Hello,

We sell ironing equipment through household retailers and want a steam generator iron: a light iron on a hose, with a base that holds the water and on which the iron is parked. Our buyers iron for an hour at a time and are tired of lifting the water with every stroke. We plan 300,000 a year, at a factory cost of no more than 32 euros each.

It runs from an earthed 230 V household socket with a CEE 7/7 plug and may draw 2,500 W at most. We need at least 20 g/min of steady steam, on demand from the ironing hand, within two minutes of switching on. The sole should be at least 200 mm long and 100 mm wide, and cover the 110 to 200 °C settings of the ISO 3758 care labels. It must not drip water on the cloth when it is too cool to make steam.

The tank should take at least 1.1 litres of ordinary hard tap water. People fill it from a jug, so we want a clear way of at least 40 x 25 mm right into the tank.

Parked, the unit must fit a shelf space of 420 x 190 x 330 mm, measured over everything but the mains cord and the loose hose; the hose needs a place on the unit. Empty, without hose and cord, it should weigh no more than 2.5 kg.

People carry it full, in one hand, with the iron still hot. Iron and base must then hold together under a 120 N snatch, and the tank must not spill when tipped 20 degrees. Securing and freeing the iron should take one hand and no more than 20 N. The base must stand an iron parked at its top setting for an hour.

The product has to pass EN 60335-1 and EN 60335-2-3.

Regards,
Product management, garment care

# The design

**What the brief asks of the hardware**

1. **Steam sets the heat.** I design for 25 g/min to leave a margin over 20. That takes 25/60 g/s x 2,590 J/g = 1,080 W. A 2,200 W element covers it, keeps the sole hot and stays under 2,500 W.

2. **Carrying sets the strength.** The unit is about 2.05 kg empty and holds 1.25 kg of water, so it weighs 32 N full. The 120 N snatch is nearly four times that. I size the lock for 135 N at the handle, which puts up to 115 N on the nose and up to 90 N on the heel, depending on how the hand pulls.

**Where the water boils**

3. **In the iron, not in a boiler.** Heating a full 1.1 litre boiler to 150 °C takes 1.1 x 4.19 x 130 = 600 kJ, or four minutes at 2,500 W. A 0.3 litre boiler would be ready in time, but it adds a pressure vessel, a safety valve, level control and a second heater. With a 32 euro limit I avoid all of that. Cold water goes up the hose and boils on a hot casting that is open to the air.

4. **A solenoid pump feeds it.** The tank is below the iron, so gravity can't. The pump runs on mains half waves and needs no motor drive. At its full 200 g/min the water would need 8.6 kW, so a small board skips half waves to hold 25 g/min. A check valve at the iron keeps steam out of the hose.

5. **One casting heats the sole and makes steam.** A380 aluminium is cast round the 6.6 mm element. Steam passes two baffles and leaves the chamber through twelve 3.7 mm holes, whose 2.5 mm raised rims hold back unboiled water. It spreads in a channel under the casting and leaves by 26 holes of 3 mm in a 0.6 mm stainless sole, 118 mm wide and about 226 mm long.

6. **No water on a cool sole.** The pump's live wire runs through a second thermostat, which closes at 160 °C, and through the trigger's switch. The price is that the cooler settings, 150 °C among them, iron dry. Whether that is acceptable is still to be asked of the buyer. A 257 °C fuse backs up the main thermostat.

**Parking a hot iron on a cheap base**

7. **Costly plastic only where it is hot or highly loaded.** Tray and deck are PP. A rest plate of glass-filled polyamide lies between deck and sole, and five silicone pads hold the sole 4.7 mm above its floor. The skirt touches the casting's posts, so it is a thermoset, which can't melt. But melamine turns brittle in lasting heat, and the casting runs at up to 200 °C. The skirt's temperature at the posts must be worked out before release, and a phenolic taken if melamine can't last there. The iron rests at 16 degrees, nose up, so its weight takes it toward the heel post.

**Holding iron and base together**

8. **Two points, not one.** With a heel catch alone, 120 N at the grip, 108 mm away, gives 13 N·m. Over the hook's 5.5 mm reach that is 2.4 kN. So the heel slides under a hook on the post, and an arch swings up over the nose.

9. **A closed arch.** Its edges bear on two lands that converge at 36.5 degrees to the centreline. Each side takes 57.5 N forward and 57.5/tan 36.5° = 78 N outward. Two separate arms of 4 mm rod would see 78 x 52 + 57.5 x 28 = 5,670 N·mm where they turn into the pivot, about 900 MPa. Hard-drawn 304 yields at 650 MPa. Joined at the tip, the arms hold each other.

10. **Lifting pulls it shut.** The lands lean 11 degrees. The pull then closes the arch with 115 x (52 sin 11° − 3 cos 11°) = 0.8 N·m, and the sprung bolt carries none of the lift. The bolt only clicks the arch into its two positions, so a push frees it without a button.

**Water in, and only where it belongs**

11. **A fixed tank, filled through a flap.** A removable tank needs a valve and a seal at its joint. Here a tinted ABS shell is welded to its floor. About 300 cm² of plan x 44 mm of depth, less the cartridge, gives 1.25 litres. The flap tilts out 45 degrees as a hopper, and its stopper closes a 22 mm hole for carrying. A 1.2 mm vent sits in the roof, about 20 mm above the full level.

12. **Hard water.** A resin cartridge goes up through the tank's floor from below, locks in the tray by a quarter turn, without tools, and seals with two O-rings. Held by O-ring friction alone, it could turn loose and empty a full tank under a mains appliance. So each lug clicks in between two bumps, 0.7 mm high, on the tray's floor, which gives about 0.5 mm to let it past.

13. **Leaks and hose.** A wall up to 36 mm high parts the board and terminals from the pump. A groove round three sides of the foot, about 20 mm high, takes the 10 mm hose.

**How the pieces are made at 300,000 a year**

- Tray, trim band, deck, handle, grip cap, front and heel covers, liners: injection-moulded PP, with slides for windows and groove. Snap hooks save screws.
- Tank shell and floor: injection-moulded ABS, hot-plate welded. Each has a 2.2 mm rib with a further 0.5 mm to melt.
- Rest plate, latch, lock frame, post cap and cord clamps: injection-moulded glass-filled polyamide.
- Arch: bent stainless rod, overmoulded in glass-filled polyamide.
- Skirt: injection-moulded thermoset, without snaps and with screw pilots 0.25 mm wider.
- Heating body: die cast with draft, then drilled, tapped and coated so that water wets the chamber.
- Soleplate: blanked, drawn, pierced and polished. Chamber cover and fuse clamp: blanked and pierced.
- Flat seals: cut from silicone sheet. Stopper and pads: moulded silicone.
- Flap and dial (ABS), coupler (PBT-GF30), trigger and lock bolt (acetal), hose guard (TPE): injection moulded. Springs: coiled.
- Bought: element, thermostats, fuse, pump, check valve, cartridge, switch, lamp, plug, clips and screws.

**Order of assembly**

1. Lay the seal in the casting's groove, bond on the soleplate and roll its rim over the casting.
2. Add gasket, cover, valve, fuse, earth tag and thermostats.
3. Screw on the skirt; fit cord clamp and coupler; screw on the handle.
4. Snap in one liner; add trigger, lamp, switch and spring; close with the other liner.
5. Fit dial, hose guard, grip cap, front cover and heel cover.
6. Weld the tank and fit the flap with its stopper.
7. Pin the latch to the arch. Fit arch, rest plate, bolt, spring and frame to the deck. Screw the deck to the tank, then add post cap and pads.
8. Fit feet, pump, board, terminals, hose and cord to the tray. Add the trim band, screw the tank down and turn in the cartridge until it clicks.
9. Test earth, insulation, heat, steam and lock.

**Check against the brief**

The model doesn't yet have the larger filling hole named below: it still has the 22 mm hole, and an open flap that holds the stopper over it.

- Shelf space: met. 372 x 169 mm, and about 293 mm high over the hose guard.
- Mass: estimated at 2.05 kg against 2.5 kg; to be weighed.
- Mains: met at 2,200 W plus about 20 W for the pump.
- Steam: 25 g/min metered; to be tested. Ready time: about 65 kJ of stored heat / 2.2 kW = 30 s, and with an empty hose another 23 ml / 25 g/min = 55 s; to be tested.
- Sole size: met, 226 x 118 mm. Settings: the thermostat covers 70 to 200 °C; sole temperature to be tested.
- Dripping when cool: blocked below the steam thermostat's range; to be tested.
- Tank: met, about 1.25 litres.
- Filling: **missed**. The flap's mouth is 45 x 31 mm, but the way narrows to the 22 mm hole. I chose it for a small stopper that seals. Before release the hole must grow to give a clear way of at least 40 x 25 mm, and the open flap must no longer hold the stopper over it. Still to be worked out are an oblong stopper that seals on a sloping floor only 34 mm long and keeps the flap shut, and how it moves clear of the jug's water.
- 120 N snatch: to be tested. At 135 N the rest plate is the tightest, at an estimated 89 of 110 MPa. That is its strength at room temperature, and under a hot sole it has less. Its strength when hot must be worked out before release, and the plate thickened if it falls short. The iron slides aft by up to 4.8 mm, and the arch holds to 7 mm.
- Long hanging loads: the PP deck's lasting limit is an estimated 49 N at the post, or 73 N at the handle. That covers the full weight of 32 N on a cool deck, but not a permanent 120 N. The limit for a deck warmed by the parked iron has yet to be calculated.
- Lock force: estimated at 7 to 15 N; to be tested.
- Spilling at 20 degrees: to be tested.
- Hot parking: to be tested. The PP collar is 5.5 mm from the sole and may reach 85 °C.
- Hard water: cartridge life to be tested, and so is how firmly the bumps hold its quarter turn.
- Hose storage: to be tested with the real braid.
- Standards: to be tested.
- Cost: not costed. Boiling in the iron, PP for the large mouldings, the fixed tank and the snap fits serve it.
- The iron can't stand on its rounded heel; the base is its only rest.

design.py (build123d, millimetres) builds the pieces and their assembly, and ends with product, the parts list, where each made piece names the folder of its shop programs. Its other words: bodies: what moves as one, the first standing still; joins: how the copies of a body hold; joints: a tree, each at 0 in the pose drawn; stops: copies that meet at the end of a range; followers: pushed along until they touch; springs: their two ends; cables: drawn only; order: each copy with the way it comes from, and how far; show: about six seconds of the product at work; yearly: how many are made in a year; spec: the ratings, loads, sizes and flows of such a product. Part 1 of 3:

FILE: design.py
"""Steam generator iron: a light iron, parked and locked on a base that holds its water tank and pump."""
import math
from functools import cache
from itertools import accumulate

from build123d import *

X, Y, Z = Vector(1, 0, 0), Vector(0, 1, 0), Vector(0, 0, 1)
SIDES = (1, -1)
WALL, GAP, PLAY, BARB, PEG = 2.2, 0.1, 0.3, 0.6, (4, 6)
BIG, SMALL = 3.5, 2.9  # tapping screws
PILOT, CLEAR, HEAD = {BIG: 2.8, SMALL: 2.3}, {BIG: 3.9, SMALL: 3.3, 3: 3.4, 4: 4.5}, {BIG: (6.6, 2.9), SMALL: (5.5, 2.4), 3: (5.6, 2.4), 4: (8, 3.1)}
BRITTLE = 0.25  # pilots are so much wider in a thermoset
PITCH = {3: 0.5, 4: 0.7}  # machine screws in the casting

# The iron, its rest plate and the lock are drawn with x along the soleplate and z square to it.
SLOPE = 16
IRON = Pos(-144, 0, 160) * Rot(0, SLOPE, 0)

# Soleplate and heating body
SOLE_R, SOLE_HALF, SOLE_WIDEST, SOLE_END, SKIN, SOLE_RIM, SOLE_LIP = 222, 59, 150, 227.5, 0.6, 4, 2.2
SEAL_BAND, SEAL_T, STEAM_BAND, STEAM_LINE, GASKET_T, SQUEEZE = (3.5, 8.7), 2, (10, 19), 14.5, 1.5, 0.8
STEAM_HOLE, STEAM_X, DROP_X, COVER_SCREW_X = 3, range(36, 200, 13), (55, 66, 88, 99, 121, 132), (43, 77, 110, 144.5)
PLATE_TOP, CHAMBER_X, CHAMBER_TOP, COVER_T = 5.5, (36, 150), 13.1, 1
GATE_FLAT = SOLE_HALF - SKIN - 2 * PLAY  # keeps the trimmed gate clear of the rim
COVER_Z = CHAMBER_TOP + GASKET_T * SQUEEZE
ELEMENT_D, ELEMENT_Z, ELEMENT_END, ELEMENT_Y, ELEMENT_TOP, DIE_PIN_X = 6.6, 6.3, 182, 32, 22, 158
INLET_X, INLET_D, INLET_TOP = 78, 10, 36
DIAL_X, DIAL_Z, DIAL_R, DIAL_TURN, SPINDLE, SPINDLE_FLAT = 163, 75, 27, 135, 6, 1.8
COUPLER_Z, COUPLER_FLANGE, DIAL_CATCH, DIAL_STOP = 30, DIAL_Z - 1 - WALL, 8.4, 7
STAT_REACH, STAT_TURN, STAT_TOP, STAT_KEY = 38, 141, 24, (-9, 0, 12)  # the thermostat reaches from the spindle to a seat on the element
STAT = Pos(DIAL_X, 0, 0) * Rot(0, 0, STAT_TURN)
STAT_SEATS = [(DIAL_X + STAT_REACH * math.cos(math.radians(STAT_TURN)), s * STAT_REACH * math.sin(math.radians(STAT_TURN))) for s in SIDES]
COLLAR, WEIR = {3: 5.6, 4: 7.2}, 2.5
EARTH_POST, FUSE_POST, FUSE_Y, FUSE_KEY, FUSE_D, FUSE_SLEEVE = (180, -14, 11.5), (164, 15, 11.5), -8, -14, 4, 5.4  # fuse and key: from the post
FUSE_AT = Vector(FUSE_POST) + (0, FUSE_Y, PLAY - FUSE_SLEEVE / 2)
SKIRT_POSTS, FLOOR = [(28.5, 0), (206, 36), (206, -36)], 20.2

# Iron body. Half outlines run from nose to heel; side outlines are (x, z) or (x, z, radius).
FOOT_RING = [(-1, 0), (2.5, 4), (13, 12.5), (33, 26), (55, 37.5), (83, 47.5), (117, 55), (157, 58), (202, 54.5), (250, 46), (291, 37), (302, 21), (303, 0)]
CREASE = [(-1.5, 0, 4), (2, 4.5, 4), (12.5, 13, 4), (32.5, 26.5, 5.5), (55, 39, 14), (83, 50, 29), (117, 58, 40.5),
          (157, 61.5, 49), (202, 60, 56), (244, 55, 61.5), (271.5, 47, 63), (280, 27, 63), (281, 0, 63)]
BLUNT = (0, 0.44, 0.8, 0.96, 1, 1, 1, 1, 1, 1, 0.9, 0.55, 0)
IRON_ROWS = [  # nose x, z, heel x, z, half width, rise at the middle, bluntness
    (15, 26, 276.5, 73, 56.5, 8, 0.05), (31.5, 46.5, 271.5, 84, 45, 6, 0.25), (45, 55, 267, 94, 35, 4, 0.4), (60, 71, 263, 104, 27, 3, 0.55),
    (72, 89, 258.5, 115, 21.5, 3, 0.75), (79, 104, 254.5, 125, 18.5, 3, 0.9), (84, 119, 251, 134, 16.7, 3.3, 1), (86.7, 127, 249, 142, 12.7, 3.3, 1),
    (88.5, 129.8, 247.5, 145.7, 7, 3.3, 1), (91.5, 131, 246, 146.8, 2, 3.3, 1)]
UNDERSIDE = [(-10, 9.6), (70, 7.4), (211, 6.8, 45), (250, 28.5, 70), (310, 42.5)]
TOP_DECK = 139
TOP_LINE = [(310, TOP_DECK), (221.5, TOP_DECK, 8), (212, 151), (-10, 151)]
SEAM = [(-10, FLOOR), (69, FLOOR, 50), (133, 43, 200), (310, 65)]
HEEL = [(271, 19.5), (244, 59.5, 6), (264.3, 71.5, 6), (242.5, 152), (320, 152), (320, 19.5)]
FRONT = [(20, 47.5), (44, 48.5, 12), (69.5, 77, 70), (85, 108, 70), (91, 135), (20, 135)]
CAP = [(102.5, 152), (92, 108, 6.5), (104.5, 108.7, 10), (130, 130, 45), (208.5, 135.8, 7), (214, 152)]
CAP_LEAN = 14
CAP_UP = Z.rotate(Axis.Y, CAP_LEAN)
CAP_WEBS, GRIP_TIES, WEB_T, WEB_FOOT = [(101, 108.5), (196, 134.9)], [(150, 131.5), (182, 133.8)], 1.2, 3  # (x, z) on the cap's seam
WINDOW = [(60, 30.8, 7), (122, 53, 180), (246.5, 73, 9.5), (233, 131.3, 7), (120.5, 124, 48)]
OPENING = [(128, 72.2, 6), (148, 72, 200), (224, 75.3, 16), (221, 113.7, 11), (125, 109.7, 18)]
LINER_HOOKS = [(0, 0.5), (2, 0.5), (4, 0.5), (6, 0.25), (6, 0.75), (8, 0.5)]  # side of the window and place along it
GATE_TAB, GATE_DEPTH = (1.8, 4), 5  # section of the tab on a liner's tip, and its gate's depth under the skin
HANDLE_WELLS, HEEL_SCREW = [(52, 0, 33), (255, 10.5, 48), (255, -10.5, 48)], (273, 0, 64)
COVER_CATCH, HEEL_PEG = Vector(73, 0, 73), (245, 0, 126)
GUARD_AT, GUARD_LEAN, GUARD_NECK, GUARD_THROAT, GUARD_LENGTH = (235.5, 0, TOP_DECK), 12.5, 16.4, 58, 68
NECK_AT, GUARD_FLANGE = Vector(GUARD_AT) - X * 0.8, (20, 22, 2.6)
HOSE_D, CORD_D = 10, 7.5
TRIGGER_AT, TRIGGER_HALF, TRIGGER_SWING, PIVOT = (121, 0, 105), 5.5, 7, 3
TRIGGER_SIDE = [(102.5, 88.9), (112.5, 88.9, 1), (121.5, 100.3, 3), (129.6, 99.8, 2), (141, 106.8, 25), (154.3, 107.1, 0.8),
                (155.3, 113.3), (158, 113.3), (158, 115), (139, 115, 6), (119, 108, 4), (109.5, 92), (102.5, 91.5)]
TRIGGER_HOLLOW = [(110.5, 90.5), (120.3, 102.6, 4), (129.3, 102.2, 2), (141, 109, 10), (156, 109), (156, 120), (110.5, 120)]
TRIGGER_SPRING_AT, TRIGGER_SPRING, TRIGGER_STOP = (147, 0, 109), (5, 0.45, 11.5), 119.5  # spring: outside, wire, fitted length
SWITCH_AT, SWITCH_PITCH, PLUNGER_X, LAMP_AT = (107.5, 0, 79.3), 9.5, -2.75, (222.3, 0, 97)
CLAMP_PITCH, CLAMP_T, IRON_CLAMP, CORE_D, CORE_GAP = 19, 3.5, (214, 0, 32), 2.2, 1.6
LIFT, HOOK_AT, HOOK_HALF = 8, (289, 41.5), 14  # the iron leaves the post's hook at this angle to its sole
HOOK_REACH, HOOK_RAMP, HOOK_TAPER = 5.5, 79, 33  # its top and flanks lead the heel in

# Rest plate and carry lock
DECK_TOP, REST_FLOOR, REST_RIM, GUIDE_X = -13, -4.7, -3, 78
TONGUE = [(-6.3, 0), (-2, 8.5), (10, 18), (30, 32), (52, 43), (75, 48), (105, 38), (120, 0)]
TAIL = [(176, 0), (178, 40), (188, 56), (203, 57), (216, 52), (229, 40), (238, 21), (241, 0)]  # shields the deck under the heel of the sole
REST_PLAN = [(50, 0), (55, 38), (75, 59), (110, 66.5), (155, 69.5), (200, 69.5), (235, 52), (245, 0)]
GUIDE = [(GUIDE_X, -20), (GUIDE_X, -5.5), (101, 7.5, 30), (125, -2, 12), (192.5, -2), (212.5, -20)]
PADS = [Pos(48, 13), Pos(48, -13), Pos(150, 36), Pos(150, -36), Pos(216, 0) * Rot(0, 0, 90)]
PAD_SIZE, PAD_PITCH, PAD_STEM = (52, 12), 22, 8
ARCH_AT, ARCH_UP, ARCH_DOWN, ROD = (71.5, 0, -9.2), 45.5, -0.2, 4
CRANK_Y, CRANK, WING_Z, LATCH_PIN = 2.6, 14, (3, 5.4), 2
LAND, LAND_SLANT, LAND_LEAN, LAND_BOSS = (52, 22.5), 36.5, 11, (39, 17.3)  # the arch's seats on the iron's nose
ARCH = Pos(ARCH_AT) * Rot(0, ARCH_UP, 0)
ARCH_HALF = [(0, CRANK_Y, -CRANK, 0), (0, CRANK_Y, 0, 4.5), (0, 57, 0, 4.5), (-42, 41, 0, 90)]
ROD_PATH = [*ARCH_HALF, (-94.5, 0, 0, 19), *[(x, -y, z, r) for x, y, z, r in ARCH_HALF[::-1]]]
LATCH_R, LATCH_DROP, NOSE_R, LOCK_HALF, RIDGE_Z, BOLT_Z, BOLT_H = 15, 20, 2, 6.4, -11.5, -10.7, 9  # from the arch's axis
BOLT_LENGTH, BOLT_BORE, LOCK_SPRING, FRAME_T, LATCH_WAIST = 32, 8.5, (6, 0.8, 34), 1.5, -9.5
LATCH_ARM, LATCH_SWEEP = 3.5, (5, 16.5)  # half width of the arm; how far body and arm reach toward the bolt
LATCH_STOP, ARCH_PLAY = 12, 4.1  # the rib's place ahead of the arch's axis; degrees from the bolt's rest to the parked iron's nose
LOCK_SCREWS, REST_SCREWS, WASHER_T = [(85.5, 15), (85.5, -15)], [(16, 0), (178, 0)], 0.5

# Base
PLAN = [(-186, 0), (-181, 23), (-167, 45), (-140, 64), (-100, 76), (-50, 82.5), (10, 84.5), (62, 82), (110, 73), (149, 58), (176, 34), (186, 0)]
TRAY_FOOT = [(-184, 0), (-179, 22), (-165, 42.5), (-138, 59), (-100, 67.5), (-50, 70), (10, 70), (60, 70), (106, 66.5), (141, 55), (163, 32), (169, 0)]
TRAY_Z, TRIM_Z, TANK_Z, SHELL_LEAN = 2, 32, 36.3, 0.107
GROOVE_Z, GROOVE_END = (5.6, 26.3), 103
ISLAND = [(-154, 0), (-149, 17), (-133, 33), (-100, 45), (-50, 52), (10, 54), (70, 54), (120, 52), (150, 30), (155, 0)]
TAB = [(-24.5, 33), (-15.5, 8.5, 4), (13.5, 8.5, 4), (22.5, 33)]
PORT_X, PORT_Z, PORT = 135, 23, (15, 12)
EDGE = [(-195, 140.5), (-169, 140, 20), (-75, 106.3, 600), (45, 73.8, 400), (103, 64, 90), (129.5, 72.5), (163, 50.7, 45), (195, 49.5)]
BULKHEAD, OUTLET_X, MAX_LEVEL, VENT_X = 42, -100, 79.5, -60
WELD, MELT, BEAD = (2.7, 4.9), 0.5, (0.7, 0.8)  # the weld ribs lie between two depths from the outline
TANK_FLOOR = TANK_Z - BEAD[1]
FLAP = [(-195, 97.2), (-167.5, 97.2, 2), (-159.5, 121, 40), (-145, 145), (-195, 145)]
FLAP_AT, FLAP_SWING, EAR_HALF, CHEEK_Y, CHEEK_R = (-174.2, 0, 101), 45, 8, 22.5, 38.3
SEAT_SLOPE, STOPPER_X, SEAT_Z, FILL_HOLE = 22, 26, -3, 22  # from the flap's pin
STOPPER_STEM, ARM_Z, ARM_T = 6, 6.7, 2.6  # over the seat
FILL_SEAT = Pos(FLAP_AT) * Rot(0, SEAT_SLOPE, 0) * Pos(STOPPER_X, 0, SEAT_Z)
FLAP_GATE = Pos(FLAP_AT) * Rot(0, SEAT_SLOPE, 0) * Pos(0, CHEEK_Y + 1.2, CHEEK_R - 0.6)  # on a flat of the far cheek's rim
DECK_LOW = [(-172, 0, 128), (-168, 24, 127), (-156, 45, 124), (-130, 61, 117), (-92, 70, 106), (-45, 75, 93),
            (10, 77.5, 79), (60, 77, 66), (110, 70.5, 56), (150, 57.5, 47), (175.5, 34, 43), (184.5, 0, 42)]
DECK_HIGH = [(-157, 0), (-154, 17), (-145, 32), (-122, 46), (-88, 57), (-45, 62), (10, 63), (55, 56), (98, 34), (132, 19), (148, 11), (152.5, 0)]
SADDLE = [(46, 92, 10), (58, 80.5, 30), (100, 74.5, 100), (139, 76, 21), (140.5, 165)]
COLLAR_LOW = [(10, 0), (12, 48), (25, 69), (55, 70), (82, 60), (99, 35), (104.5, 0)]
COLLAR_HIGH = [(10, 0), (12, 44), (24, 63), (48, 62), (72, 51), (86, 28), (90.5, 0)]
COLLAR_POCKET = [(5, 0), (7, 44), (22, 61), (48, 60), (71, 48.5), (84.5, 27), (88.5, 0)]
COLLAR_X, COLLAR_SIDE = 53.5, [(39.5, 107), (66, 101.5, 110), (112, 111.5), (112, 60), (68, 60)]
POST_X, POST_LEDGE, POST_TOP, POST_SCREW_X, POST_PEG_Y = 145.8, 113.5, 120, 153.8, 14
RIB_Z, SOCKET, SOCKET_Z, OUTLET_Z, SPIGOT_END = 42, 38, 8, 20.5, 36
OUTLET = Vector(OUTLET_X, 0, OUTLET_Z)
O_RING, O_RING_Z, CARTRIDGE_HOLE, LUG = (34, 2.5), (14.5, 26.5), 42, (48, 10)
DECK_SCREWS, BEAM_Z = [(-110, 13, 131), (-110, -13, 131)], 92
TRAY_SCREWS = [(-124, 23, 21.5), (-124, -23, 21.5), (158, 24, TANK_Z), (158, -24, TANK_Z)]
FEET = [(x, s * y, TRAY_Z) for x, y in ((-100, 34), (118, 54)) for s in SIDES]
BOSS_Z, PUMP_AT, PUMP_SPAN, BRACKET_PITCH = 13, (76, -25, 29.5), 42, 30
DRAINS, TUBE_D, NOZZLE = [(20, 0, 0), (76, -25, 0), (115, -40, 0), (135, -27, 0), (86, 25, 0)], 6, 4.4
DRY_BAY, DAM_TOP = (48, -3), 40  # the corner of the wall that keeps leaks from the board and the terminals
BOARD_AT, BOARD, BOARD_HOLES = (86, 25, BOSS_Z), (70, 48, 1.6), [(-31, -20), (31, -20), (31, 20), (-31, 20)]
BLOCK_AT, BLOCK_PITCH = (138, 19, BOSS_Z), 8
SLEEVE, CLAMP_Y, BOARD_PADS = 11.8, 42, [(24.5, y) for y in (-16, -8, 0, 8, 16)]
PLUG_AT, CORD_GRIP = Vector(-60, 135, 18.3), 1.6
BASE_CLAMPS = [(PORT_X, s * CLAMP_Y, PORT_Z + (SLEEVE - CORD_GRIP) / 2) for s in SIDES]
CORE_CLAMP = (PORT_X, -14.5, 21)


def slope(degrees):
    return math.tan(math.radians(degrees))


def world(*point):
    return (IRON * Pos(*point)).position


def cut(*solids):
    add(list(solids), mode=Mode.SUBTRACT)


def keep(solid):
    add(solid, mode=Mode.INTERSECT)


def block(x, y, z):
    return Solid.make_box(x[1] - x[0], y[1] - y[0], z[1] - z[0], Plane((x[0], y[0], z[0])))


def cone(at, d, length, way=Z, draft=0):
    """A pin from a point along a way; it grows by its draft."""
    plane = Plane(at, z_dir=way)
    return Solid.make_cone(d / 2, d / 2 + length * slope(draft), length, plane) if draft else Solid.make_cylinder(d / 2, length, plane)


def bar(at, size, length, way=Z, draft=0.5, first=X):
    """The same with a rectangular section, whose first size runs along x unless another way is given."""
    return Solid.extrude_taper(Face.make_rect(*size, Plane(at, x_dir=first, z_dir=way)), way * length, -draft)


def path(corners, closed=False):
    """Lines and arcs, in order, through corners (x, y, z, radius)."""
    bends = []
    for k, (*at, r) in enumerate(corners):
        at = Vector(*at)
        a, b = ((Vector(*corners[i % len(corners)][:3]) - at).normalized() for i in (k - 1, k + 1))
        half = math.radians(a.get_angle(b)) / 2
        bends.append([at + a * r / math.tan(half), at + (a + b).normalized() * (r / math.sin(half) - r), at + b * r / math.tan(half)] if r else [at])
    edges = []
    for this, then in zip(bends, bends[1:] + bends[:closed]):
        edges += [Edge.make_line(this[-1], then[0]), *([Edge.make_three_point_arc(*then)] if then[1:] else [])]
    return edges


def outline(*corners):
    return Face(Wire(path([(x, y, 0, r[0] if r else 0) for x, y, *r in corners], closed=True)))


def side_view(corners, y=0):
    return path([(x, y, z, r[0] if r else 0) for x, z, *r in corners], closed=True)


def across(corners, y=(-100, 100), grow=0):
    """A side outline, extruded across the product."""
    rim = Wire(side_view(corners, y[0]))
    return Solid.extrude(Face(rim.offset_2d(grow, Kind.INTERSECTION) if grow else rim), Y * (y[1] - y[0]))


def shifted(corners, dx=0, dz=0):
    return [(x + dx, z + dz, *r) for x, z, *r in corners]


def under(line, dz=0):
    return across([*shifted(line, dz=dz), (line[-1][0], -60), (line[0][0], -60)])


def inset(rings, depth, closed=False):
    """The rings of a skin, moved square to it."""
    rings, moved = [[Vector(p) for p in ring] for ring in rings], []
    heading = lambda a, p, b: sum((v.normalized() for v in (p - a, b - p) if v.length), Vector())
    for i, ring in enumerate(rings):
        row = [ring[-1], *ring, ring[0]] if closed else [Vector(ring[1].X, -ring[1].Y, ring[1].Z), *ring, Vector(ring[-2].X, -ring[-2].Y, ring[-2].Z)]
        below, above = rings[max(i - 1, 0)], rings[min(i + 1, len(rings) - 1)]
        moved.append([p + heading(*row[j:j + 3]).cross(heading(below[j], p, above[j])).normalized() * depth for j, p in enumerate(ring)])
    return moved


def level(plan, z, depth=0):
    return inset([[(x, y, h) for x, y, *_ in plan] for h in (z, z + 1)], depth)[0]


def evened(rings, count):
    """Rings at even steps along splines through the given ones: a loft through uneven rings bulges."""
    ribs = [Edge.make_spline(list(points)) for points in zip(*rings)]
    return [[rib @ (k / count) for rib in ribs] for k in range(count + 1)]


def mirrored(ring):
    ring = [Vector(p) for p in ring]
    half = Edge.make_spline(ring, [Y * ring[1].Y * 1.05, Y * ring[-2].Y * -1.05], parameters=list(range(len(ring))), scale=False)
    return half, half.mirror(Plane.XZ)


def hull(*runs, curves=mirrored):
    """A solid lofted through runs of rings: smooth within a run, creased between two."""
    runs = [[curves(ring) for ring in run] for run in runs]
    sides = [Shell.make_loft([Wire([edge]) for edge in side]).face() for run in runs for side in zip(*run)]
    ends = [Face(Wire(ring)) if min(ring[0].bounding_box().size) < 1e-3 else Face.make_surface_from_curves(*ring) for ring in (runs[0][0], runs[-1][-1])]
    return Solid(Shell(sides + ends))


def band(plan, z, depth):
    """A plan outline from one height to another, set in by a depth at each."""
    return hull([level(plan, z[0], depth[0]), level(plan, z[1], depth[1])])


def reach(solid, start, way):
    """Where a line from outside first meets a body."""
    return min((p for p, _ in solid.find_intersection_points(Axis(start, way))), key=lambda p: (p - Vector(start)).length)


def pilot(at, screw, depth, way=Z, wider=0):
    """The cored hole for a tapping screw."""
    return cone(at, PILOT[screw] + 0.1 + wider, depth, way, -0.55)


def well(at, length, way, draft=1):
    """Outside and holes of a screw well whose floor bears at a point."""
    return cone(at, 11, length, way, draft), [cone(Vector(at) + way * WALL, 7.4, length + 30, way, draft), cone(Vector(at) - way, CLEAR[BIG], 5, way)]


def turned(*points):
    return Solid.revolve(Face(Wire.make_polygon([(r, 0, z) for r, z in points])), 360, Axis.Z)


def d_shaft(z, length, d=SPINDLE, draft=0):
    """A shaft with a flat, from a height up or down; it thins by its draft."""
    with BuildPart() as shaft:
        with BuildSketch(Plane.XY.offset(z)):
            Circle(d / 2)
            with Locations((d - SPINDLE / 2 + SPINDLE_FLAT, 0)):
                Rectangle(d, d, mode=Mode.SUBTRACT)
        extrude(amount=length, taper=draft)
    return shaft.solid()


# ---- Soleplate and heating body

def sole_plan(depth=0, z=0):
    with BuildSketch() as plan:
        with Locations(Pos(SOLE_END - 150, 0) * Rot(0, 0, 180)):
            Circle(150 - depth)
        for s in SIDES:
            with Locations((SOLE_WIDEST, s * (SOLE_HALF - SOLE_R))):
                Circle(SOLE_R - depth, mode=Mode.INTERSECT)
        fillet(plan.vertices().group_by(Axis.X)[-1], 28 - depth)
        fillet(plan.vertices().sort_by(Axis.X)[0], max(4 - depth, 2.5))
    return Pos(0, 0, z) * plan.face()


def along_sole(xs, depth):
    return [(x, s * (math.sqrt((SOLE_R - depth) ** 2 - (x - SOLE_WIDEST) ** 2) - SOLE_R + SOLE_HALF)) for x in xs for s in SIDES]


def sole_pan(depth, top, play=0):
    with BuildPart() as pan:
        extrude(sole_plan(depth + play, depth), top - depth, dir=Z)
        fillet(pan.edges().group_by(Axis.Z)[0], 2.1 - depth)
    return pan.solid()


def sole_band(depths, z, height):
    return Solid.extrude(sole_plan(depths[0], z) - sole_plan(depths[1], z), Z * height)


def chamber_plan(depth=0, z=0):
    with BuildSketch() as plan:
        add(sole_plan(6.5 + depth))
        with Locations((sum(CHAMBER_X) / 2, 0)):
            Rectangle(CHAMBER_X[1] - CHAMBER_X[0] - 2 * depth, 200, mode=Mode.INTERSECT)
        fillet(plan.vertices(), 7 - depth)
    return Pos(0, 0, z) * plan.face()

STEAM_HOLES = along_sole(STEAM_X, STEAM_LINE)
COVER_SCREWS = [*along_sole(COVER_SCREW_X, 12.3), (CHAMBER_X[1] - 6, 0)]
COVER_HOLES = {3: COVER_SCREWS, 4: STAT_SEATS}

TAPPED = [  # mouth, thread and depth of thread
    *(((x, y, COVER_Z), d, 2 * d - 0.1) for d, places in COVER_HOLES.items() for x, y in places),
    *(((x, y, FLOOR - WALL), 4, 9) for x, y in SKIRT_POSTS), (FUSE_POST, 3, 5.9), (EARTH_POST, 3, 5.9)]


def element_path(end, rise=()):
    half = [*((end, ELEMENT_Y, z, 0) for z in rise), (end, ELEMENT_Y, ELEMENT_Z, 10 * len(rise)), (116, ELEMENT_Y, ELEMENT_Z, 40)]
    return Wire(path([*half, (48, 0, ELEMENT_Z, 13), *((x, -y, z, r) for x, y, z, r in half[::-1])]))


def swept(line, d):
    return Solid.sweep(Face(Wire.make_circle(d / 2, Plane(line @ 0, z_dir=line % 0))), line)


def drawn_sole(height):
    with BuildPart() as sole:
        add(sole_pan(0, height))
        cut(sole_pan(SKIN, height + 1))
        with Locations(*STEAM_HOLES):
            Hole(STEAM_HOLE / 2)
    return sole.part


def make_soleplate():
    with BuildPart() as sole:
        add(drawn_sole(SOLE_RIM))
        add(sole_band((0, SOLE_LIP), SOLE_RIM - SKIN, SKIN))  # the rim, rolled over the casting: it holds the seal shut and earths the sole
        fillet(sole.faces().sort_by(Axis.Z)[-1].outer_wire().edges(), SKIN)
    return sole.part


def make_sole_seal():
    with BuildPart() as seal:
        add(sole_band((SEAL_BAND[0] + 1.8, SEAL_BAND[1] - GAP), 0, SEAL_T))
    return seal.part


def make_element():
    with BuildPart() as element:
        add(swept(element_path(ELEMENT_END, [ELEMENT_TOP]), ELEMENT_D))
        add([cone((ELEMENT_END, s * ELEMENT_Y, ELEMENT_TOP), 2.5, 8) for s in SIDES])
    return element.part


def die_pins(way):
    """The pins that hold the element in the die: cradles from below, and plain pins from above."""
    line = element_path(DIE_PIN_X)
    places, d = ((0, 0.28, 0.5, 0.72, 1), 5) if way < 0 else ((0, 0.5, 1), 3.4)
    return [cone(line @ t + Z * way * 1.5, d, 9, Z * way, 3) for t in places]


def casting():
    height = CHAMBER_TOP - PLATE_TOP
    with BuildPart() as body:
        add(sole_pan(SKIN, SOLE_RIM - SKIN, PLAY))
        cut(block((0, SOLE_END), (GATE_FLAT, SOLE_HALF), (0, SOLE_RIM)))
        extrude(sole_plan(SOLE_LIP + 0.2, SOLE_RIM - SKIN), PLATE_TOP - SOLE_RIM + SKIN, dir=Z)
        # Steam chamber, and the element's bulge with a wall on it that parts the chamber from the rim channel
        add(Solid.extrude_taper(chamber_plan(0, PLATE_TOP), Z * height, 2) - Solid.extrude_taper(chamber_plan(3.3, PLATE_TOP), Z * height, -3.5))
        add(swept(element_path(ELEMENT_END - 8), ELEMENT_D + 4))
        with BuildSketch(Plane.XY.offset(ELEMENT_Z + 4)):
            add(Pos(0, 0, -ELEMENT_Z) * Face(element_path(128).offset_2d(1.4)))
        extrude(amount=CHAMBER_TOP - ELEMENT_Z - 4, taper=3)
        with BuildSketch(Plane.XY.offset(PLATE_TOP)):  # baffles
            with Locations((100, -7)):
                SlotOverall(36, 3, rotation=90)
            with Locations((122, 9)):
                SlotOverall(46, 3, rotation=90)
        extrude(amount=height, taper=3)
        with BuildSketch(Plane.XY.offset(PLATE_TOP)):  # towers round the element's ends
            with Locations(*((ELEMENT_END - 5, s * ELEMENT_Y) for s in SIDES)):
                SlotOverall(22, 11.6)
        extrude(amount=10.5, taper=2)
        with BuildSketch(Plane.XY.offset(PLATE_TOP)):  # cradle for the thermal fuse
            with Locations((FUSE_AT.X, FUSE_AT.Y - 1)):
                RectangleRounded(6, 15, 1.5)
        extrude(amount=FUSE_POST[2] - PLATE_TOP, taper=3)
        cut(cone(FUSE_AT - X * 5, FUSE_SLEEVE, 10, X), bar(FUSE_AT, (10, FUSE_SLEEVE), 5, Z, 3))
        add(cone(Vector(FUSE_POST) + (0, FUSE_KEY, 2), 2.4, 3, -Z, 3))
        key = (STAT * Pos(STAT_KEY)).position
        posts = [*((x, y, FLOOR - WALL) for x, y in SKIRT_POSTS), FUSE_POST, EARTH_POST, tuple(key), tuple(element_path(DIE_PIN_X) @ 0.5 + Z * (CHAMBER_TOP - ELEMENT_Z))]
        add([cone(p, 8, p[2] - PLATE_TOP, -Z, 3) for p in posts])
        for d, places in COVER_HOLES.items():  # the cover bears on collars, which set the gasket's squeeze
            add([cone((x, y, CHAMBER_TOP), COLLAR[d] + 3, height, -Z, 3) + cone((x, y, COVER_Z), COLLAR[d], 2, -Z, 3) for x, y in places])
        drops = along_sole(DROP_X, STEAM_LINE)  # a weir round each hole keeps unboiled water back
        add([cone((x, y, PLATE_TOP + WEIR), 6.4, WEIR, -Z, 4) for x, y in drops])
        cut(sole_band(SEAL_BAND, 0, SKIN + SEAL_T * SQUEEZE), sole_band(STEAM_BAND, 0, 2.6))
        cut(*(cone((x, y, 0), 3.5, PLATE_TOP + WEIR + 1, draft=2) for x, y in drops), cone(key, 3.4, 4, -Z, -3), *die_pins(1), *die_pins(-1))
        cut(*(cone((x, y, COVER_Z), 3, 7, -Z, -2) for x, y in STAT_SEATS))  # cored for the drill
    return body.part


def make_heating_body():
    with BuildPart() as body:
        add(casting())
        cut(make_element(), *(cone(at, d, depth, -Z) + cone(at, d - PITCH[d], depth + 2 * PITCH[d], -Z) for at, d, depth in TAPPED))
    return body.part


def cover_sheet(thickness, holes):
    with BuildPart() as sheet:
        extrude(chamber_plan(-0.3), thickness, dir=Z)
        for d, places in COVER_HOLES.items():
            with Locations(*places):
                Hole(holes[d] / 2)
        with Locations((INLET_X, 0)):
            Hole(INLET_D / 2)
    return sheet.part


def make_chamber_gasket():
    return cover_sheet(GASKET_T, {d: collar + 0.4 for d, collar in COLLAR.items()})


def make_chamber_cover():
    return cover_sheet(COVER_T, CLEAR)


def make_fuse_clamp():
    with BuildPart() as clamp:
        with BuildSketch():
            with Locations((0, FUSE_KEY / 2)):
                RectangleRounded(9, 8 - FUSE_KEY, 2)
        extrude(amount=COVER_T)
        Hole(CLEAR[3] / 2)
        with Locations((0, FUSE_KEY)):  # over the pin that keeps it from turning
            Hole(1.5)
    return clamp.part


# ---- Iron body

@cache
def iron_form(depth=0, upright=False):
    """The iron's skin, or the room at a depth inside it; an upright room drops straight from the crease."""
    stations = [(x - CREASE[0][0]) / (CREASE[-1][0] - CREASE[0][0]) for x, _, _ in CREASE]
    widest = max(y for _, y, _ in CREASE)
    rings = [level(FOOT_RING, 0), CREASE]
    for x0, z0, x1, z1, half, rise, blunt in IRON_ROWS:
        rings.append([(x0 + (x1 - x0) * t, half * (c[1] / widest * (1 - blunt) + b * blunt), z0 + (z1 - z0) * t + 4 * rise * t * (1 - t))
                      for t, c, b in zip(stations, CREASE, BLUNT)])
    rings = inset(rings, depth)
    rings[1:] = evened(rings[1:], 24)
    if upright:
        rings[0] = level([tuple(p) for p in rings[1]], -4, -0.8)
    return hull(rings[:2], rings[1:])


@cache
def iron_body(depth=0, upright=False):
    return iron_form(depth, upright) & across([*shifted(UNDERSIDE, dz=-20 if upright else depth * 1.1), *shifted(TOP_LINE, -depth / 2, -depth)])


def flank(x, z, depth=0):
    return reach(iron_form(depth), (x, 100, z), -Y).Y


def clamp_bosses(at, way, root, d, wider=0):
    """Two ribbed screw bosses with a saddle between them, which leave a gap d under a cord clamp."""
    place = Pos(at) * Rot(0, 0, way)
    with BuildPart() as seat:
        with BuildSketch(Plane.XY.offset(root - at[2])):
            Rectangle(CLAMP_PITCH, 2.2)
        extrude(amount=at[2] - root - d, taper=0.7)
        add([cone((s * CLAMP_PITCH / 2, 0, 0), 5.6, at[2] - root, -Z, 0.7) for s in SIDES])
        add([bar((s * CLAMP_PITCH / 2, 0, -3), (1.6, 13), at[2] - root - 3, -Z, 0.7) for s in SIDES])
        cut(*(pilot((s * CLAMP_PITCH / 2, 0, 0), SMALL, 11, -Z, wider) for s in SIDES))
    return place * seat.part


def skirt_hollow(depth=0):
    """The room under the skirt's floor, round the heating body."""
    low = [(7, 0), (15, 11), (33, 23.5), (55, 35.5), (83, 46), (117, 53), (157, 56), (202, 53), (245, 44), (262, 0)]
    high = [(14, 0), (19, 8), (35, 19.5), (56, 33.5), (83, 45.5), (117, 52.7), (157, 55.7), (202, 52.7), (245, 43.7), (261, 0)]
    return hull([level(low, 6, depth), level(high, FLOOR - WALL - depth, depth)])


def make_skirt():
    with BuildPart() as skirt:
        add(iron_body())
        keep(under(SEAM))
        cut(across(HEEL))
        cut(iron_body(WALL) & block((60, 300), (-70, 70), (FLOOR, 80)))
        add([cone((x, y, z), 8, z - (FLOOR - 1 if x < 100 else 30.5), -Z, 1) for x, y, z in HANDLE_WELLS])
        add(clamp_bosses(IRON_CLAMP, 90, FLOOR - 1, CORE_GAP, BRITTLE))
        cut(skirt_hollow())
        with BuildSketch(Plane.XY.offset(FLOOR - 4)):  # opening for thermostats, element ends and wires
            with Locations((158, 0)):
                RectangleRounded(72, 78, 6)
        extrude(amount=6, mode=Mode.SUBTRACT)
        cut(cone((INLET_X, 0, FLOOR - 4), 17, 6), *(cone((x, y, FLOOR - 4), CLEAR[4], 6) for x, y in SKIRT_POSTS))
        cut(*(pilot(p, BIG, 12.5 if p[0] < 100 else 16, -Z, BRITTLE) for p in HANDLE_WELLS))
    return skirt.part


@cache
def handle_room(depth=WALL):
    (x0, z0, _), (x1, z1) = HEEL[2:4]
    rear_wall = across(shifted([(x0 - 0.5, z0 + 2), (x1, z1), (320, z1), (320, z0 + 2)], -depth * 1.05))
    return iron_body(depth, True) - across(shifted(FRONT, depth, -0.8 * depth)) - rear_wall


def heel_peg(play=0):
    return cone(HEEL_PEG, 4 - play, 15, X, 0.6)


def lock_lands():
    """Two flats on the nose, under the arch's side guides. They lean just past square to its radius, so carrying pulls it shut."""
    apex, back = LAND[1] / slope(LAND_SLANT), 30
    half = (apex + back) * slope(LAND_SLANT)
    wedge = Solid.extrude(Pos(0, 0, -20) * outline((-apex, 0), (back, -half), (back, half)), Z * 40)
    wedge = ARCH * Pos(-LAND[0], 0, WING_Z[0]) * Rot(0, LAND_LEAN, 0) * wedge
    return [cone((LAND_BOSS[0], s * LAND_BOSS[1], 42), 11.4, 24, -Z, 1) & wedge for s in SIDES]


def make_handle():
    x, _, z = HEEL_SCREW
    with BuildPart() as handle:
        add(iron_body())
        add(lock_lands())
        cut(under(SEAM, GAP), across(HEEL), handle_room())
        add([*(well(p, 80, Z, 0.6)[0] for p in HANDLE_WELLS), cone(COVER_CATCH, 10, 20, Z, 1)])
        add([block((u - 4, u + 4), (-20, 20), (w - 1.5, w + 1)) & iron_form(WALL / 2) for u, w in GRIP_TIES])  # they tie the grip's two rails
        add([Pos(at) * block((-3, 3), (-4, 4), (PLAY, 4)) & iron_form(WALL / 2) for at, *_ in cap_hooks()])  # catches for the cap's hooks
        cut(across(FRONT), across(HEEL) & block((240, 300), (-30, 30), (78, 150)))
        add([across([(x - 12.4, z - 4.5), (x - 10.4, z - 4.5), (x - 10.4, z + 11), (x - 12.7, z + 16)], (-6, 6)), cone(HEEL_SCREW, 7, 11, -X, 1)])  # lug for the heel cover
        cut(*(hole for p in HANDLE_WELLS for hole in well(p, 60, Z, 0.6)[1]))
        cut(pilot(HEEL_SCREW, BIG, 14, -X), heel_peg(), peg_slot(COVER_CATCH, 16), cone(NECK_AT - Z * 4, GUARD_NECK, 8))
        cut(across(WINDOW), across(CAP))
    return handle.part


def make_front_cover():
    x, _, z = HANDLE_WELLS[0]
    bore = 7.4 + 2 * (48 - z - WALL) * slope(0.6)
    with BuildPart() as cover:
        add(across(shifted(FRONT, -GAP, GAP)))
        add(cone((x, 0, 48), bore - 0.2, 20, Z, 0.6) - cone((x, 0, 48), 5, 20, Z, -0.6))  # locates in the screw's well
        add(split_peg(COVER_CATCH - Z * GAP, 16))
        keep(iron_body())
    return cover.part


def hook(at, out, down, length, root, draft=0):
    """A snap hook whose barb catches at a point, facing out, on an arm that runs down."""
    lean = root * slope(draft)
    shape = [(lean, -root), (0, 0), (BARB + GAP, 0), (BARB + GAP, 0.6), (-0.2, 2.6), (-1.4, 2.6), (-1.4 - lean, -root)]
    face = Face(Wire.make_polygon([at + out * u + down * v - out.cross(down) * length / 2 for u, v in shape]))
    return Solid.extrude(face, out.cross(down) * length)


def split_peg(at, root):
    """Two hooks back to back, which hang from their root and catch at a point."""
    return [hook(at + Y * s * PEG[1] / 2, Y * s, -Z, 6, root, 0.8) & bar(at - Z * 3, (PEG[0], 20), root + 4, Z, 0.6) for s in SIDES]


def peg_slot(at, length):
    return bar(at, (PEG[0] + 0.2, PEG[1] + 0.2), length, Z, 0.8)


def cap_hooks():
    return [(Vector(x, 0, z), Y.cross(CAP_UP) * s, -CAP_UP, 6, 2) for x, z, s in ((97.2, 129.3, -1), (210.6, 142.2, 1))]


def make_grip_cap():
    webs = [bar(Vector(x, 0, z) - CAP_UP * WEB_FOOT, (WEB_T, 50), 40, CAP_UP, first=Y.cross(CAP_UP)) for x, z in CAP_WEBS]
    with BuildPart() as cap:
        add(iron_body())
        keep(across(CAP, grow=-GAP))
        cut(iron_form(WALL) - webs)
        for web, (x, z) in zip(webs, CAP_WEBS):  # each web's chamfered foot stands between the handle's rails, and holds the cap sideways
            with BuildPart():
                with BuildSketch(Plane((x, 0, z), x_dir=Y, z_dir=Y.cross(CAP_UP))) as foot:
                    Rectangle(2 * (flank(x, z, WALL) - 2 * GAP), 2 * WEB_FOOT)
                    chamfer(foot.vertices(), 1)
                extrude(amount=WEB_T, both=True)
                keep(web)
        add([hook(*h) for h in cap_hooks()])
    return cap.part


def hook_wedge(grow=0):
    """The post's hook, or the heel's pocket for it: the flanks taper, and the top is a ramp too steep for the heel to stand on."""
    (x, z), length = HOOK_AT, HOOK_REACH + 4
    tip = (x - HOOK_REACH, z + HOOK_REACH * slope(LIFT))
    with BuildPart() as wedge:
        with BuildSketch(Plane.XY.offset(z - 10)):
            with Locations(Pos(x - 2, 0) * Rot(0, 0, 90)):
                Trapezoid(2 * (HOOK_HALF + grow * 1.2 + 6 * slope(HOOK_TAPER)), 16, 90 - HOOK_TAPER)
        extrude(amount=40, taper=0.6)
        keep(across([(*tip, 1), (x + 4, tip[1] - length * slope(LIFT)), (x + 4, tip[1] + 17), (tip[0] + 17 / slope(HOOK_RAMP), tip[1] + 17)], grow=grow))
    return wedge.solid()


def make_heel_cover():
    with BuildPart() as heel:
        add(across(HEEL, grow=-GAP))
        cut(iron_body(WALL))
        outside, holes = well(HEEL_SCREW, 15, X)
        add([outside, hook_wedge(PLAY + WALL), heel_peg(0.2)])
        keep(iron_body())
        cut(hook_wedge(PLAY), *holes)
    return heel.part


@cache
def funnel(depth=0):
    """The air in and beside the handle's opening: it flares from the middle plane out to the window."""
    edge, hole = ([e @ t for e in side_view(c) for t in (0, 1 / 3, 2 / 3)] for c in (WINDOW, OPENING))
    wide, end = [flank(p.X, p.Z) for p in edge], math.radians(68)
    rings = []
    for turn in (-0.06, 0.15, 0.36, 0.58, 0.8, 1, 1.12):
        out = math.sin(turn * end) / math.sin(end)
        flare = 0.88 * (1 - math.cos(turn * end)) / (1 - math.cos(end)) + 0.12 * out
        rings.append([h + (e - h) * flare + Y * w * out for e, h, w in zip(edge, hole, wide)])
    rings = inset(rings, -depth, closed=True)
    steps = [0, *accumulate((a - b).length for a, b in zip(rings[3], rings[3][1:] + rings[3][:1]))]
    flat = lambda ring, y: [Vector(p.X, y, p.Z) for p in ring]
    return hull([flat(rings[0], -8), rings[0]], rings, [rings[-1], flat(rings[-1], 80)],
                curves=lambda ring: [Edge.make_spline(ring, periodic=True, parameters=steps)])


def dial_seat(depth=0):
    return Pos(DIAL_X, 0, DIAL_Z - 0.4 - depth) * Rot(-1, 0, 0) * cone((0, 0, 0), 2 * (DIAL_R - 0.5 - depth), 14, -Z, 14)


def liner_hooks():
    edges, hooks = side_view(WINDOW), []
    for k, t in LINER_HOOKS:
        along = edges[k] % t
        out = Y.cross(along)
        at = edges[k] @ t - out * GAP
        y = min(flank(p.X, p.Z, WALL) for p in (at + along * a + out * b for a in (-2.5, 2.5) for b in (GAP, BARB + GAP))) - GAP
        hooks.append((at + Y * y, out, -Y, 5, 12))
    return hooks


def liner_gate():
    """The gate lies on a tab behind the liner's tip, where its scar is clear of the handle."""
    tip = side_view(WINDOW)[-1].arc_center - X * (WINDOW[0][2] - GAP)
    return tip + Y * (flank(tip.X, tip.Z) - GATE_DEPTH)


def liner_cutouts():
    tx, _, tz = TRIGGER_AT
    return [across([(tx, tz - 6.5), (156, tz - 6.5), (156, 113.3), (159, 113.3), (159, 117), (tx, 117)], (-1, TRIGGER_HALF + PLAY)),
            cone((DIAL_X, 0, DIAL_Z - 6), 12.4, 7), cone(Vector(LAMP_AT) - X * 3, 6.2, 8, X)]


@cache
def make_far_liner():
    window, (sx, _, sz), (px, _, pz) = across(WINDOW, (0, 70), -GAP), SWITCH_AT, TRIGGER_SPRING_AT
    with BuildPart() as liner:
        add(window)
        keep(funnel(WALL))
        add([cone(Vector(TRIGGER_AT) + Y * (TRIGGER_HALF + PLAY), 6, 20, Y, 0.5)])
        for s in SIDES:  # posts and pegs for the microswitch
            add([cone((sx + s * SWITCH_PITCH / 2, 3.3, sz), 3.6, 25, Y, 0.5), cone((sx + s * SWITCH_PITCH / 2, GAP, sz), 2.3, 4, Y)])
        with BuildSketch(Plane.XZ):  # spring seat and trigger stop
            with Locations((px + 3.5, TRIGGER_STOP + 1.3)):
                Rectangle(16, 2.6)
        extrude(amount=-20, taper=-0.5)
        add([hook(*h) for h in liner_hooks()])
        add(bar(liner_gate() - Y, (2 * GATE_TAB[0], GATE_TAB[1]), GATE_DEPTH, Y, 1) & window)
        cut(funnel())
        add(dial_seat() & window & funnel(WALL / 2))
        cut(dial_seat(WALL))
        add(bar((DIAL_X + 19.2, 0, DIAL_Z + 1), (4.4, 4), DIAL_STOP, Y, -1))  # dial stop
        add(across([(126.3, 83.5), (129.3, 83, 0.8), (130.7, 77.8, 0.8), (127, 76.8)], (0, 1.5)))  # dial pointer
        cut(*liner_cutouts(), cone(TRIGGER_AT, PIVOT + PLAY, 10, Y), cone((px, 0, TRIGGER_STOP - 1), 5.5, pz + TRIGGER_SPRING[2] - TRIGGER_STOP + 1))
    return liner.part


def make_near_liner():
    return make_far_liner().mirror(Plane.XZ)

def make_dial():
    with BuildPart() as dial:
        with BuildSketch(Plane.XZ):
            add(outline((0, 0), (DIAL_R, 0), (DIAL_R - 1.5, 6.8, 3), (0, 7.3)))
        revolve()
        cut(cone((0, 0, 4.8), 2 * DIAL_R - 8, 5, -Z, 18))
        add([cone((0, 0, 0), 9.4, 5, Z, 1) - cone((0, 0, 0), 2.8, 5, Z, -1), *split_peg(Z * -DIAL_CATCH, DIAL_CATCH + 0.5)])
        with BuildSketch(Plane.XY.offset(5)):  # stop lug
            Circle(21.4)
            Circle(19, mode=Mode.SUBTRACT)
            apex = DIAL_STOP / math.sin(math.radians(DIAL_TURN))
            add(outline((-apex, 0), *((-apex - 20, s * 20 * slope(180 - DIAL_TURN)) for s in SIDES)), mode=Mode.INTERSECT)
        extrude(amount=-4, taper=0.7)
        with Locations((0, 0, 6.5)):
            with PolarLocations(DIAL_R - 0.3, 60):  # grip notches
                Box(3, 1.2, 6, rotation=(0, -18, 0), mode=Mode.SUBTRACT)
            with PolarLocations(18, 5, 180 - 120, 240, endpoint=True):  # heat marks
                Box(5, 1, 2, align=(Align.CENTER, Align.CENTER, Align.MIN), mode=Mode.SUBTRACT)
        cut(turned((22, 6.4), (23, 6.4), (23, 8), (22, 8)))
    return dial.part


def coupler_windows():
    return [bar((0, 2.8 * s, DIAL_Z - DIAL_CATCH + GAP - 1.6), (PEG[0] + 0.5, 3.2), 60, Y * s, 0.2) for s in SIDES]


def make_coupler():
    with BuildPart() as coupler:
        add(turned((0, COUPLER_Z), (4.9, COUPLER_Z), (5.3, COUPLER_FLANGE - 2), (7.5, COUPLER_FLANGE - 2), (7.5, COUPLER_FLANGE), (5.3, COUPLER_FLANGE), (5.25, DIAL_Z), (0, DIAL_Z)))
        cut(d_shaft(COUPLER_Z, 10, SPINDLE + 0.25, 0.55), cone((-0.4, 0, DIAL_Z - 11), 3.6, DIAL_Z - 20 - COUPLER_Z, -Z, 0.5))
        cut(peg_slot(Z * (DIAL_Z - 12), 12), *coupler_windows())  # for the dial's hooks
    return coupler.part


def make_trigger():
    with BuildPart() as trigger:
        with BuildSketch(Plane.XY.offset(88)):
            with Locations((132, 0)):
                Rectangle(60, 2 * TRIGGER_HALF)
        extrude(amount=30, taper=0.6)
        keep(across(TRIGGER_SIDE))
        with BuildPart(mode=Mode.SUBTRACT):
            with BuildSketch(Plane.XY.offset(88)):
                with Locations((132, 0)):
                    Rectangle(41, 6.2)
            extrude(amount=30, taper=-0.6)
            keep(across(TRIGGER_HOLLOW))
        add([cone(Vector(TRIGGER_AT) + Y * s * 4.5, PIVOT, 4.5, Y * s) for s in SIDES])
        add(cone(Vector(TRIGGER_SPRING_AT) - Z, 3.4, 3.5, Z, -5))
    return trigger.part


def guard_bore():
    return turned((0, -9), (5.6, -9), (HOSE_D / 2, GUARD_THROAT), (7.3, GUARD_LENGTH + 0.5), (0, GUARD_LENGTH + 0.5))


def make_hose_guard():
    with BuildPart() as guard:  # straight as moulded, without the bend that the hose gives it
        with BuildSketch(Plane.XZ):
            add(outline((0, 1.5), (7.8, 1.5), (6.6, GUARD_THROAT, 20), (8.6, GUARD_LENGTH), (0, GUARD_LENGTH)))
        revolve()
        with BuildPart(mode=Mode.PRIVATE) as foot:  # it is folded through the handle's hole; the hose then keeps it spread
            with BuildSketch(Plane.XZ):  # dome and neck
                add(outline((0, -WALL - GAP), (GUARD_NECK / 2, -WALL - GAP), (GUARD_NECK / 2, 0), (11, 0), (11, 0.6), (8, 4, 6), (0, 4.3)))
            revolve()
            with BuildSketch(Plane.XY.offset(-WALL - GAP)):  # flange
                with Locations((-0.7, 0)):
                    RectangleRounded(*GUARD_FLANGE[:2], 8)
            extrude(amount=-GUARD_FLANGE[2])
        add(Rot(0, -GUARD_LEAN, 0) * Pos(NECK_AT - Vector(GUARD_AT)) * foot.part)
        cut(guard_bore())
        for k in range(6):  # slots, front and back and side to side in turn
            z = 18 + 6.6 * k
            cut(*(block(sorted((3 * s, 12 * s)), (-12, 12), (z + 3.3, z + 4.4)) for s in SIDES), block((-3.8, 3.8), (-12, 12), (z, z + 1.1)))
    return guard.part


def make_cord_clamp():
    with BuildPart() as clamp:
        with BuildSketch():
            SlotCenterToCenter(CLAMP_PITCH, 8)
        extrude(amount=CLAMP_T, taper=2)
        with GridLocations(CLAMP_PITCH, 0, 2, 1):
            Hole(CLEAR[SMALL] / 2)
    return clamp.part


# ---- Rest plate and carry lock

def rest_form(depth, z):
    """The rest plate's nose, body and tail between two heights; the sides lean in."""
    lean = lambda rate: [depth + (h - DECK_TOP) * rate for h in z]
    return band(TONGUE, z, lean(0.33)), band(REST_PLAN, z, lean(0.15)), band(TAIL, z, lean(0.05))


def arch_bearing():
    x, _, z = ARCH_AT
    return across([(x - 2.4, -20), (x - 2.15, z + 2.15, 2), (x + 2.15, z + 2.15, 2), (x + 2.4, -20)], (-52, 52))


def make_rest_plate():
    x = ARCH_AT[0] - LATCH_STOP
    with BuildPart() as plate:
        add(rest_form(0, (DECK_TOP, REST_RIM))[0])
        add(rest_form(0, (DECK_TOP, 6))[1] & across(GUIDE))
        add(rest_form(0, (DECK_TOP, REST_FLOOR))[2])
        cut(band(TONGUE, (REST_FLOOR, 7), (5.3, 4)), band(REST_PLAN, (REST_FLOOR, 7), (5.3, 4.8)))
        nose, body, tail = rest_form(WALL, (DECK_TOP - 1, REST_FLOOR - WALL))
        cut(nose, tail, body & across([(GUIDE_X + WALL, -20), (GUIDE_X + WALL, -2), *shifted(GUIDE[-2:], -1.5 * WALL)]))
        add([cone((*p, DECK_TOP), 6, REST_FLOOR - DECK_TOP - 1, Z, 1) for p in LOCK_SCREWS + REST_SCREWS])
        # This rib stops the latch well past the bolt's rest, so the arch follows the iron's nose when the post gives under load
        add(across([(x - 2.15, DECK_TOP), (x, DECK_TOP), (x + 0.15, REST_FLOOR - 1), (x - 2.35, REST_FLOOR - 1)], (-6, 6)))
        add([bar((x - 6.75, s * 4.5, DECK_TOP + 0.5), (11, 1.8), REST_FLOOR - DECK_TOP - 1.5) for s in SIDES])  # its gussets
        cut(*(pilot((*p, DECK_TOP), SMALL, 6.6) for p in LOCK_SCREWS + REST_SCREWS))
        cut(*(place * cone((s * PAD_PITCH / 2, 0, REST_FLOOR - 3), PAD_STEM, 4) for place in PADS for s in SIDES))
        cut(arch_bearing())
    return plate.part


def make_rest_pad():
    with BuildPart() as pad:
        with BuildSketch():
            SlotOverall(*PAD_SIZE)
        extrude(amount=-REST_FLOOR, taper=5)
        fillet(pad.edges().group_by(Axis.Z)[-1], 1.5)
        with GridLocations(PAD_PITCH, 0, 2, 1):
            add(turned((0, 0), (PAD_STEM / 2, 0), (PAD_STEM / 2, -WALL), (PAD_STEM / 2 + BARB, -WALL), (PAD_STEM / 2 - 0.8, -5), (0, -5)))
    return pad.part


def pin_hole():
    return cone((0, -LOCK_HALF, LATCH_WAIST), LATCH_PIN, 2 * LOCK_HALF, Y)


def make_arch_rod():
    with BuildPart() as rod:
        add(swept(Wire(path(ROD_PATH)), ROD))
        cut(pin_hole())
    return rod.part


def make_lock_arch():
    loop = Wire(path(ROD_PATH)[3:-3])
    with BuildPart() as arch:
        with BuildSketch(Plane(loop @ 0 + Z, x_dir=X, z_dir=Y)):
            RectangleRounded(8, 9, 2.2)
        sweep(path=loop)
        cut(across([(8, 1.5), (-17, 5.8), (8, 9)]))
        # Side guides: their edges stand over the lands on the iron's nose, and bear on them when it is carried
        edge = [(-u, LAND[1] + 2 * PLAY - (u - LAND[0]) * slope(LAND_SLANT)) for u in (75, 42)]
        half = [(-79, 0), *edge, (-37, 40.5), (-44, 38), (-58, 28.5), (-76, 14.3), (-82, 5)]
        with BuildSketch(Plane.XY.offset(WING_Z[0])):
            Polygon(*half[1:], *((x, -y) for x, y in half[:0:-1]), half[0], align=None)
        extrude(amount=WING_Z[1] - WING_Z[0], dir=Z)
        cut(make_arch_rod())
    return arch.part


def latch_nose(angle):
    return Vector(LATCH_R, 0, 0).rotate(Axis.Y, LATCH_DROP + angle)


def latch_moulding():
    nose = latch_nose(0)
    with BuildPart() as latch:
        with BuildSketch(Plane.XY.offset(-CRANK)):
            RectangleRounded(7.6, 2 * LOCK_HALF, 2.5)
        extrude(amount=CRANK - 5, taper=0.7)
        with BuildSketch(Plane.XZ):
            SlotCenterPoint((Vector(4, -11) + Vector(nose.X, nose.Z)) / 2, (nose.X, nose.Z), 2 * NOSE_R)
        extrude(amount=LATCH_ARM, both=True)
        with BuildSketch(Plane.XY.offset(LATCH_WAIST)):  # slots take up the scatter in the cranks' spacing; their flanks drive
            with GridLocations(0, 2 * CRANK_Y, 1, 2):
                SlotCenterToCenter(PLAY, ROD + 0.05, rotation=90)
        extrude(amount=5, both=True, taper=-0.55, mode=Mode.SUBTRACT)
    return latch.part


def make_latch():
    return latch_moulding() - pin_hole()


BOLT_X = latch_nose(ARCH_UP).X + NOSE_R * math.sqrt(2) + latch_nose(ARCH_UP).Z - RIDGE_Z + 0.02
SPRING_SEAT = BOLT_X + BOLT_BORE + LOCK_SPRING[2]


def make_lock_bolt():
    low, high = BOLT_Z - BOLT_H / 2, BOLT_Z + BOLT_H / 2
    with BuildPart() as bolt:
        with BuildSketch(Plane.YZ.offset(BOLT_LENGTH)):
            with Locations((0, BOLT_Z)):
                RectangleRounded(2 * LOCK_HALF, BOLT_H, 1.5)
        extrude(amount=-BOLT_LENGTH, taper=0.5)
        cam = across([(0, RIDGE_Z, 1), (10, RIDGE_Z - 10), (11, low - 6), (11, high + 6), (10, RIDGE_Z + 8.4)])
        cut(bar((9, 0, BOLT_Z), (2 * (LATCH_ARM + PLAY), 20), 10, -X, 0.6, Y) - cam)  # the cam lies between two cheeks, which guide the bolt right up to its nose
        cut(cone((BOLT_BORE, 0, BOLT_Z), 6.3, BOLT_LENGTH, X, 0.5), cone((4.5, 0, BOLT_Z - 0.5), 3, BOLT_BORE, X, 1))
    return bolt.part


def make_lock_frame():
    x, _, z = ARCH_AT
    top, floor, inner = DECK_TOP - WALL - z, BOLT_Z - BOLT_H / 2 - 0.2, LOCK_HALF + 0.2
    with BuildPart() as frame:
        with BuildSketch(Plane.XY.offset(top)):
            with Locations((SPRING_SEAT / 2 - 1.5, 0)):
                Rectangle(SPRING_SEAT + 7.4, 2 * (inner + WALL))
        extrude(amount=floor - 2 - top, taper=1)
        with BuildSketch(Plane.XY.offset(top)):
            with Locations((LOCK_SCREWS[0][0] - x, 0)):
                RectangleRounded(14, 41, 3)
        extrude(amount=-FRAME_T)
        with BuildSketch(Plane.XY.offset(top)):  # bearings
            Rectangle(10.4, 2 * (inner + WALL))
        extrude(amount=1.9 - top, taper=1)
        with BuildSketch(Plane.XY.offset(floor)):
            with Locations((SPRING_SEAT / 2 - 5, 0)):
                Rectangle(SPRING_SEAT + 10, 2 * inner)
        extrude(amount=20, taper=-0.5, mode=Mode.SUBTRACT)
        cut(*(block((-10, end), (-half, half), (floor - 3, floor + 0.5)) for end, half in ((LATCH_SWEEP[0], inner), (11, LATCH_ARM + 0.5))))
        lug = [(LATCH_SWEEP[0], floor), (BOLT_X, floor), (BOLT_X, floor + 2.5), (BOLT_X - 1, floor + 4), (LATCH_SWEEP[0] + 0.05, floor + 4)]
        add([across(lug, sorted((s * (LATCH_ARM + 0.5), s * (inner + 1)))) for s in SIDES])  # the bolt's cheeks rest on these lugs
        cut(across([(-2.3, 5), (-2.15, -2.15, 2), (2.15, -2.15, 2), (2.3, 5)]))
        cut(*(cone((sx - x, sy, top), CLEAR[SMALL], FRAME_T, -Z) for sx, sy in LOCK_SCREWS))
    return frame.part
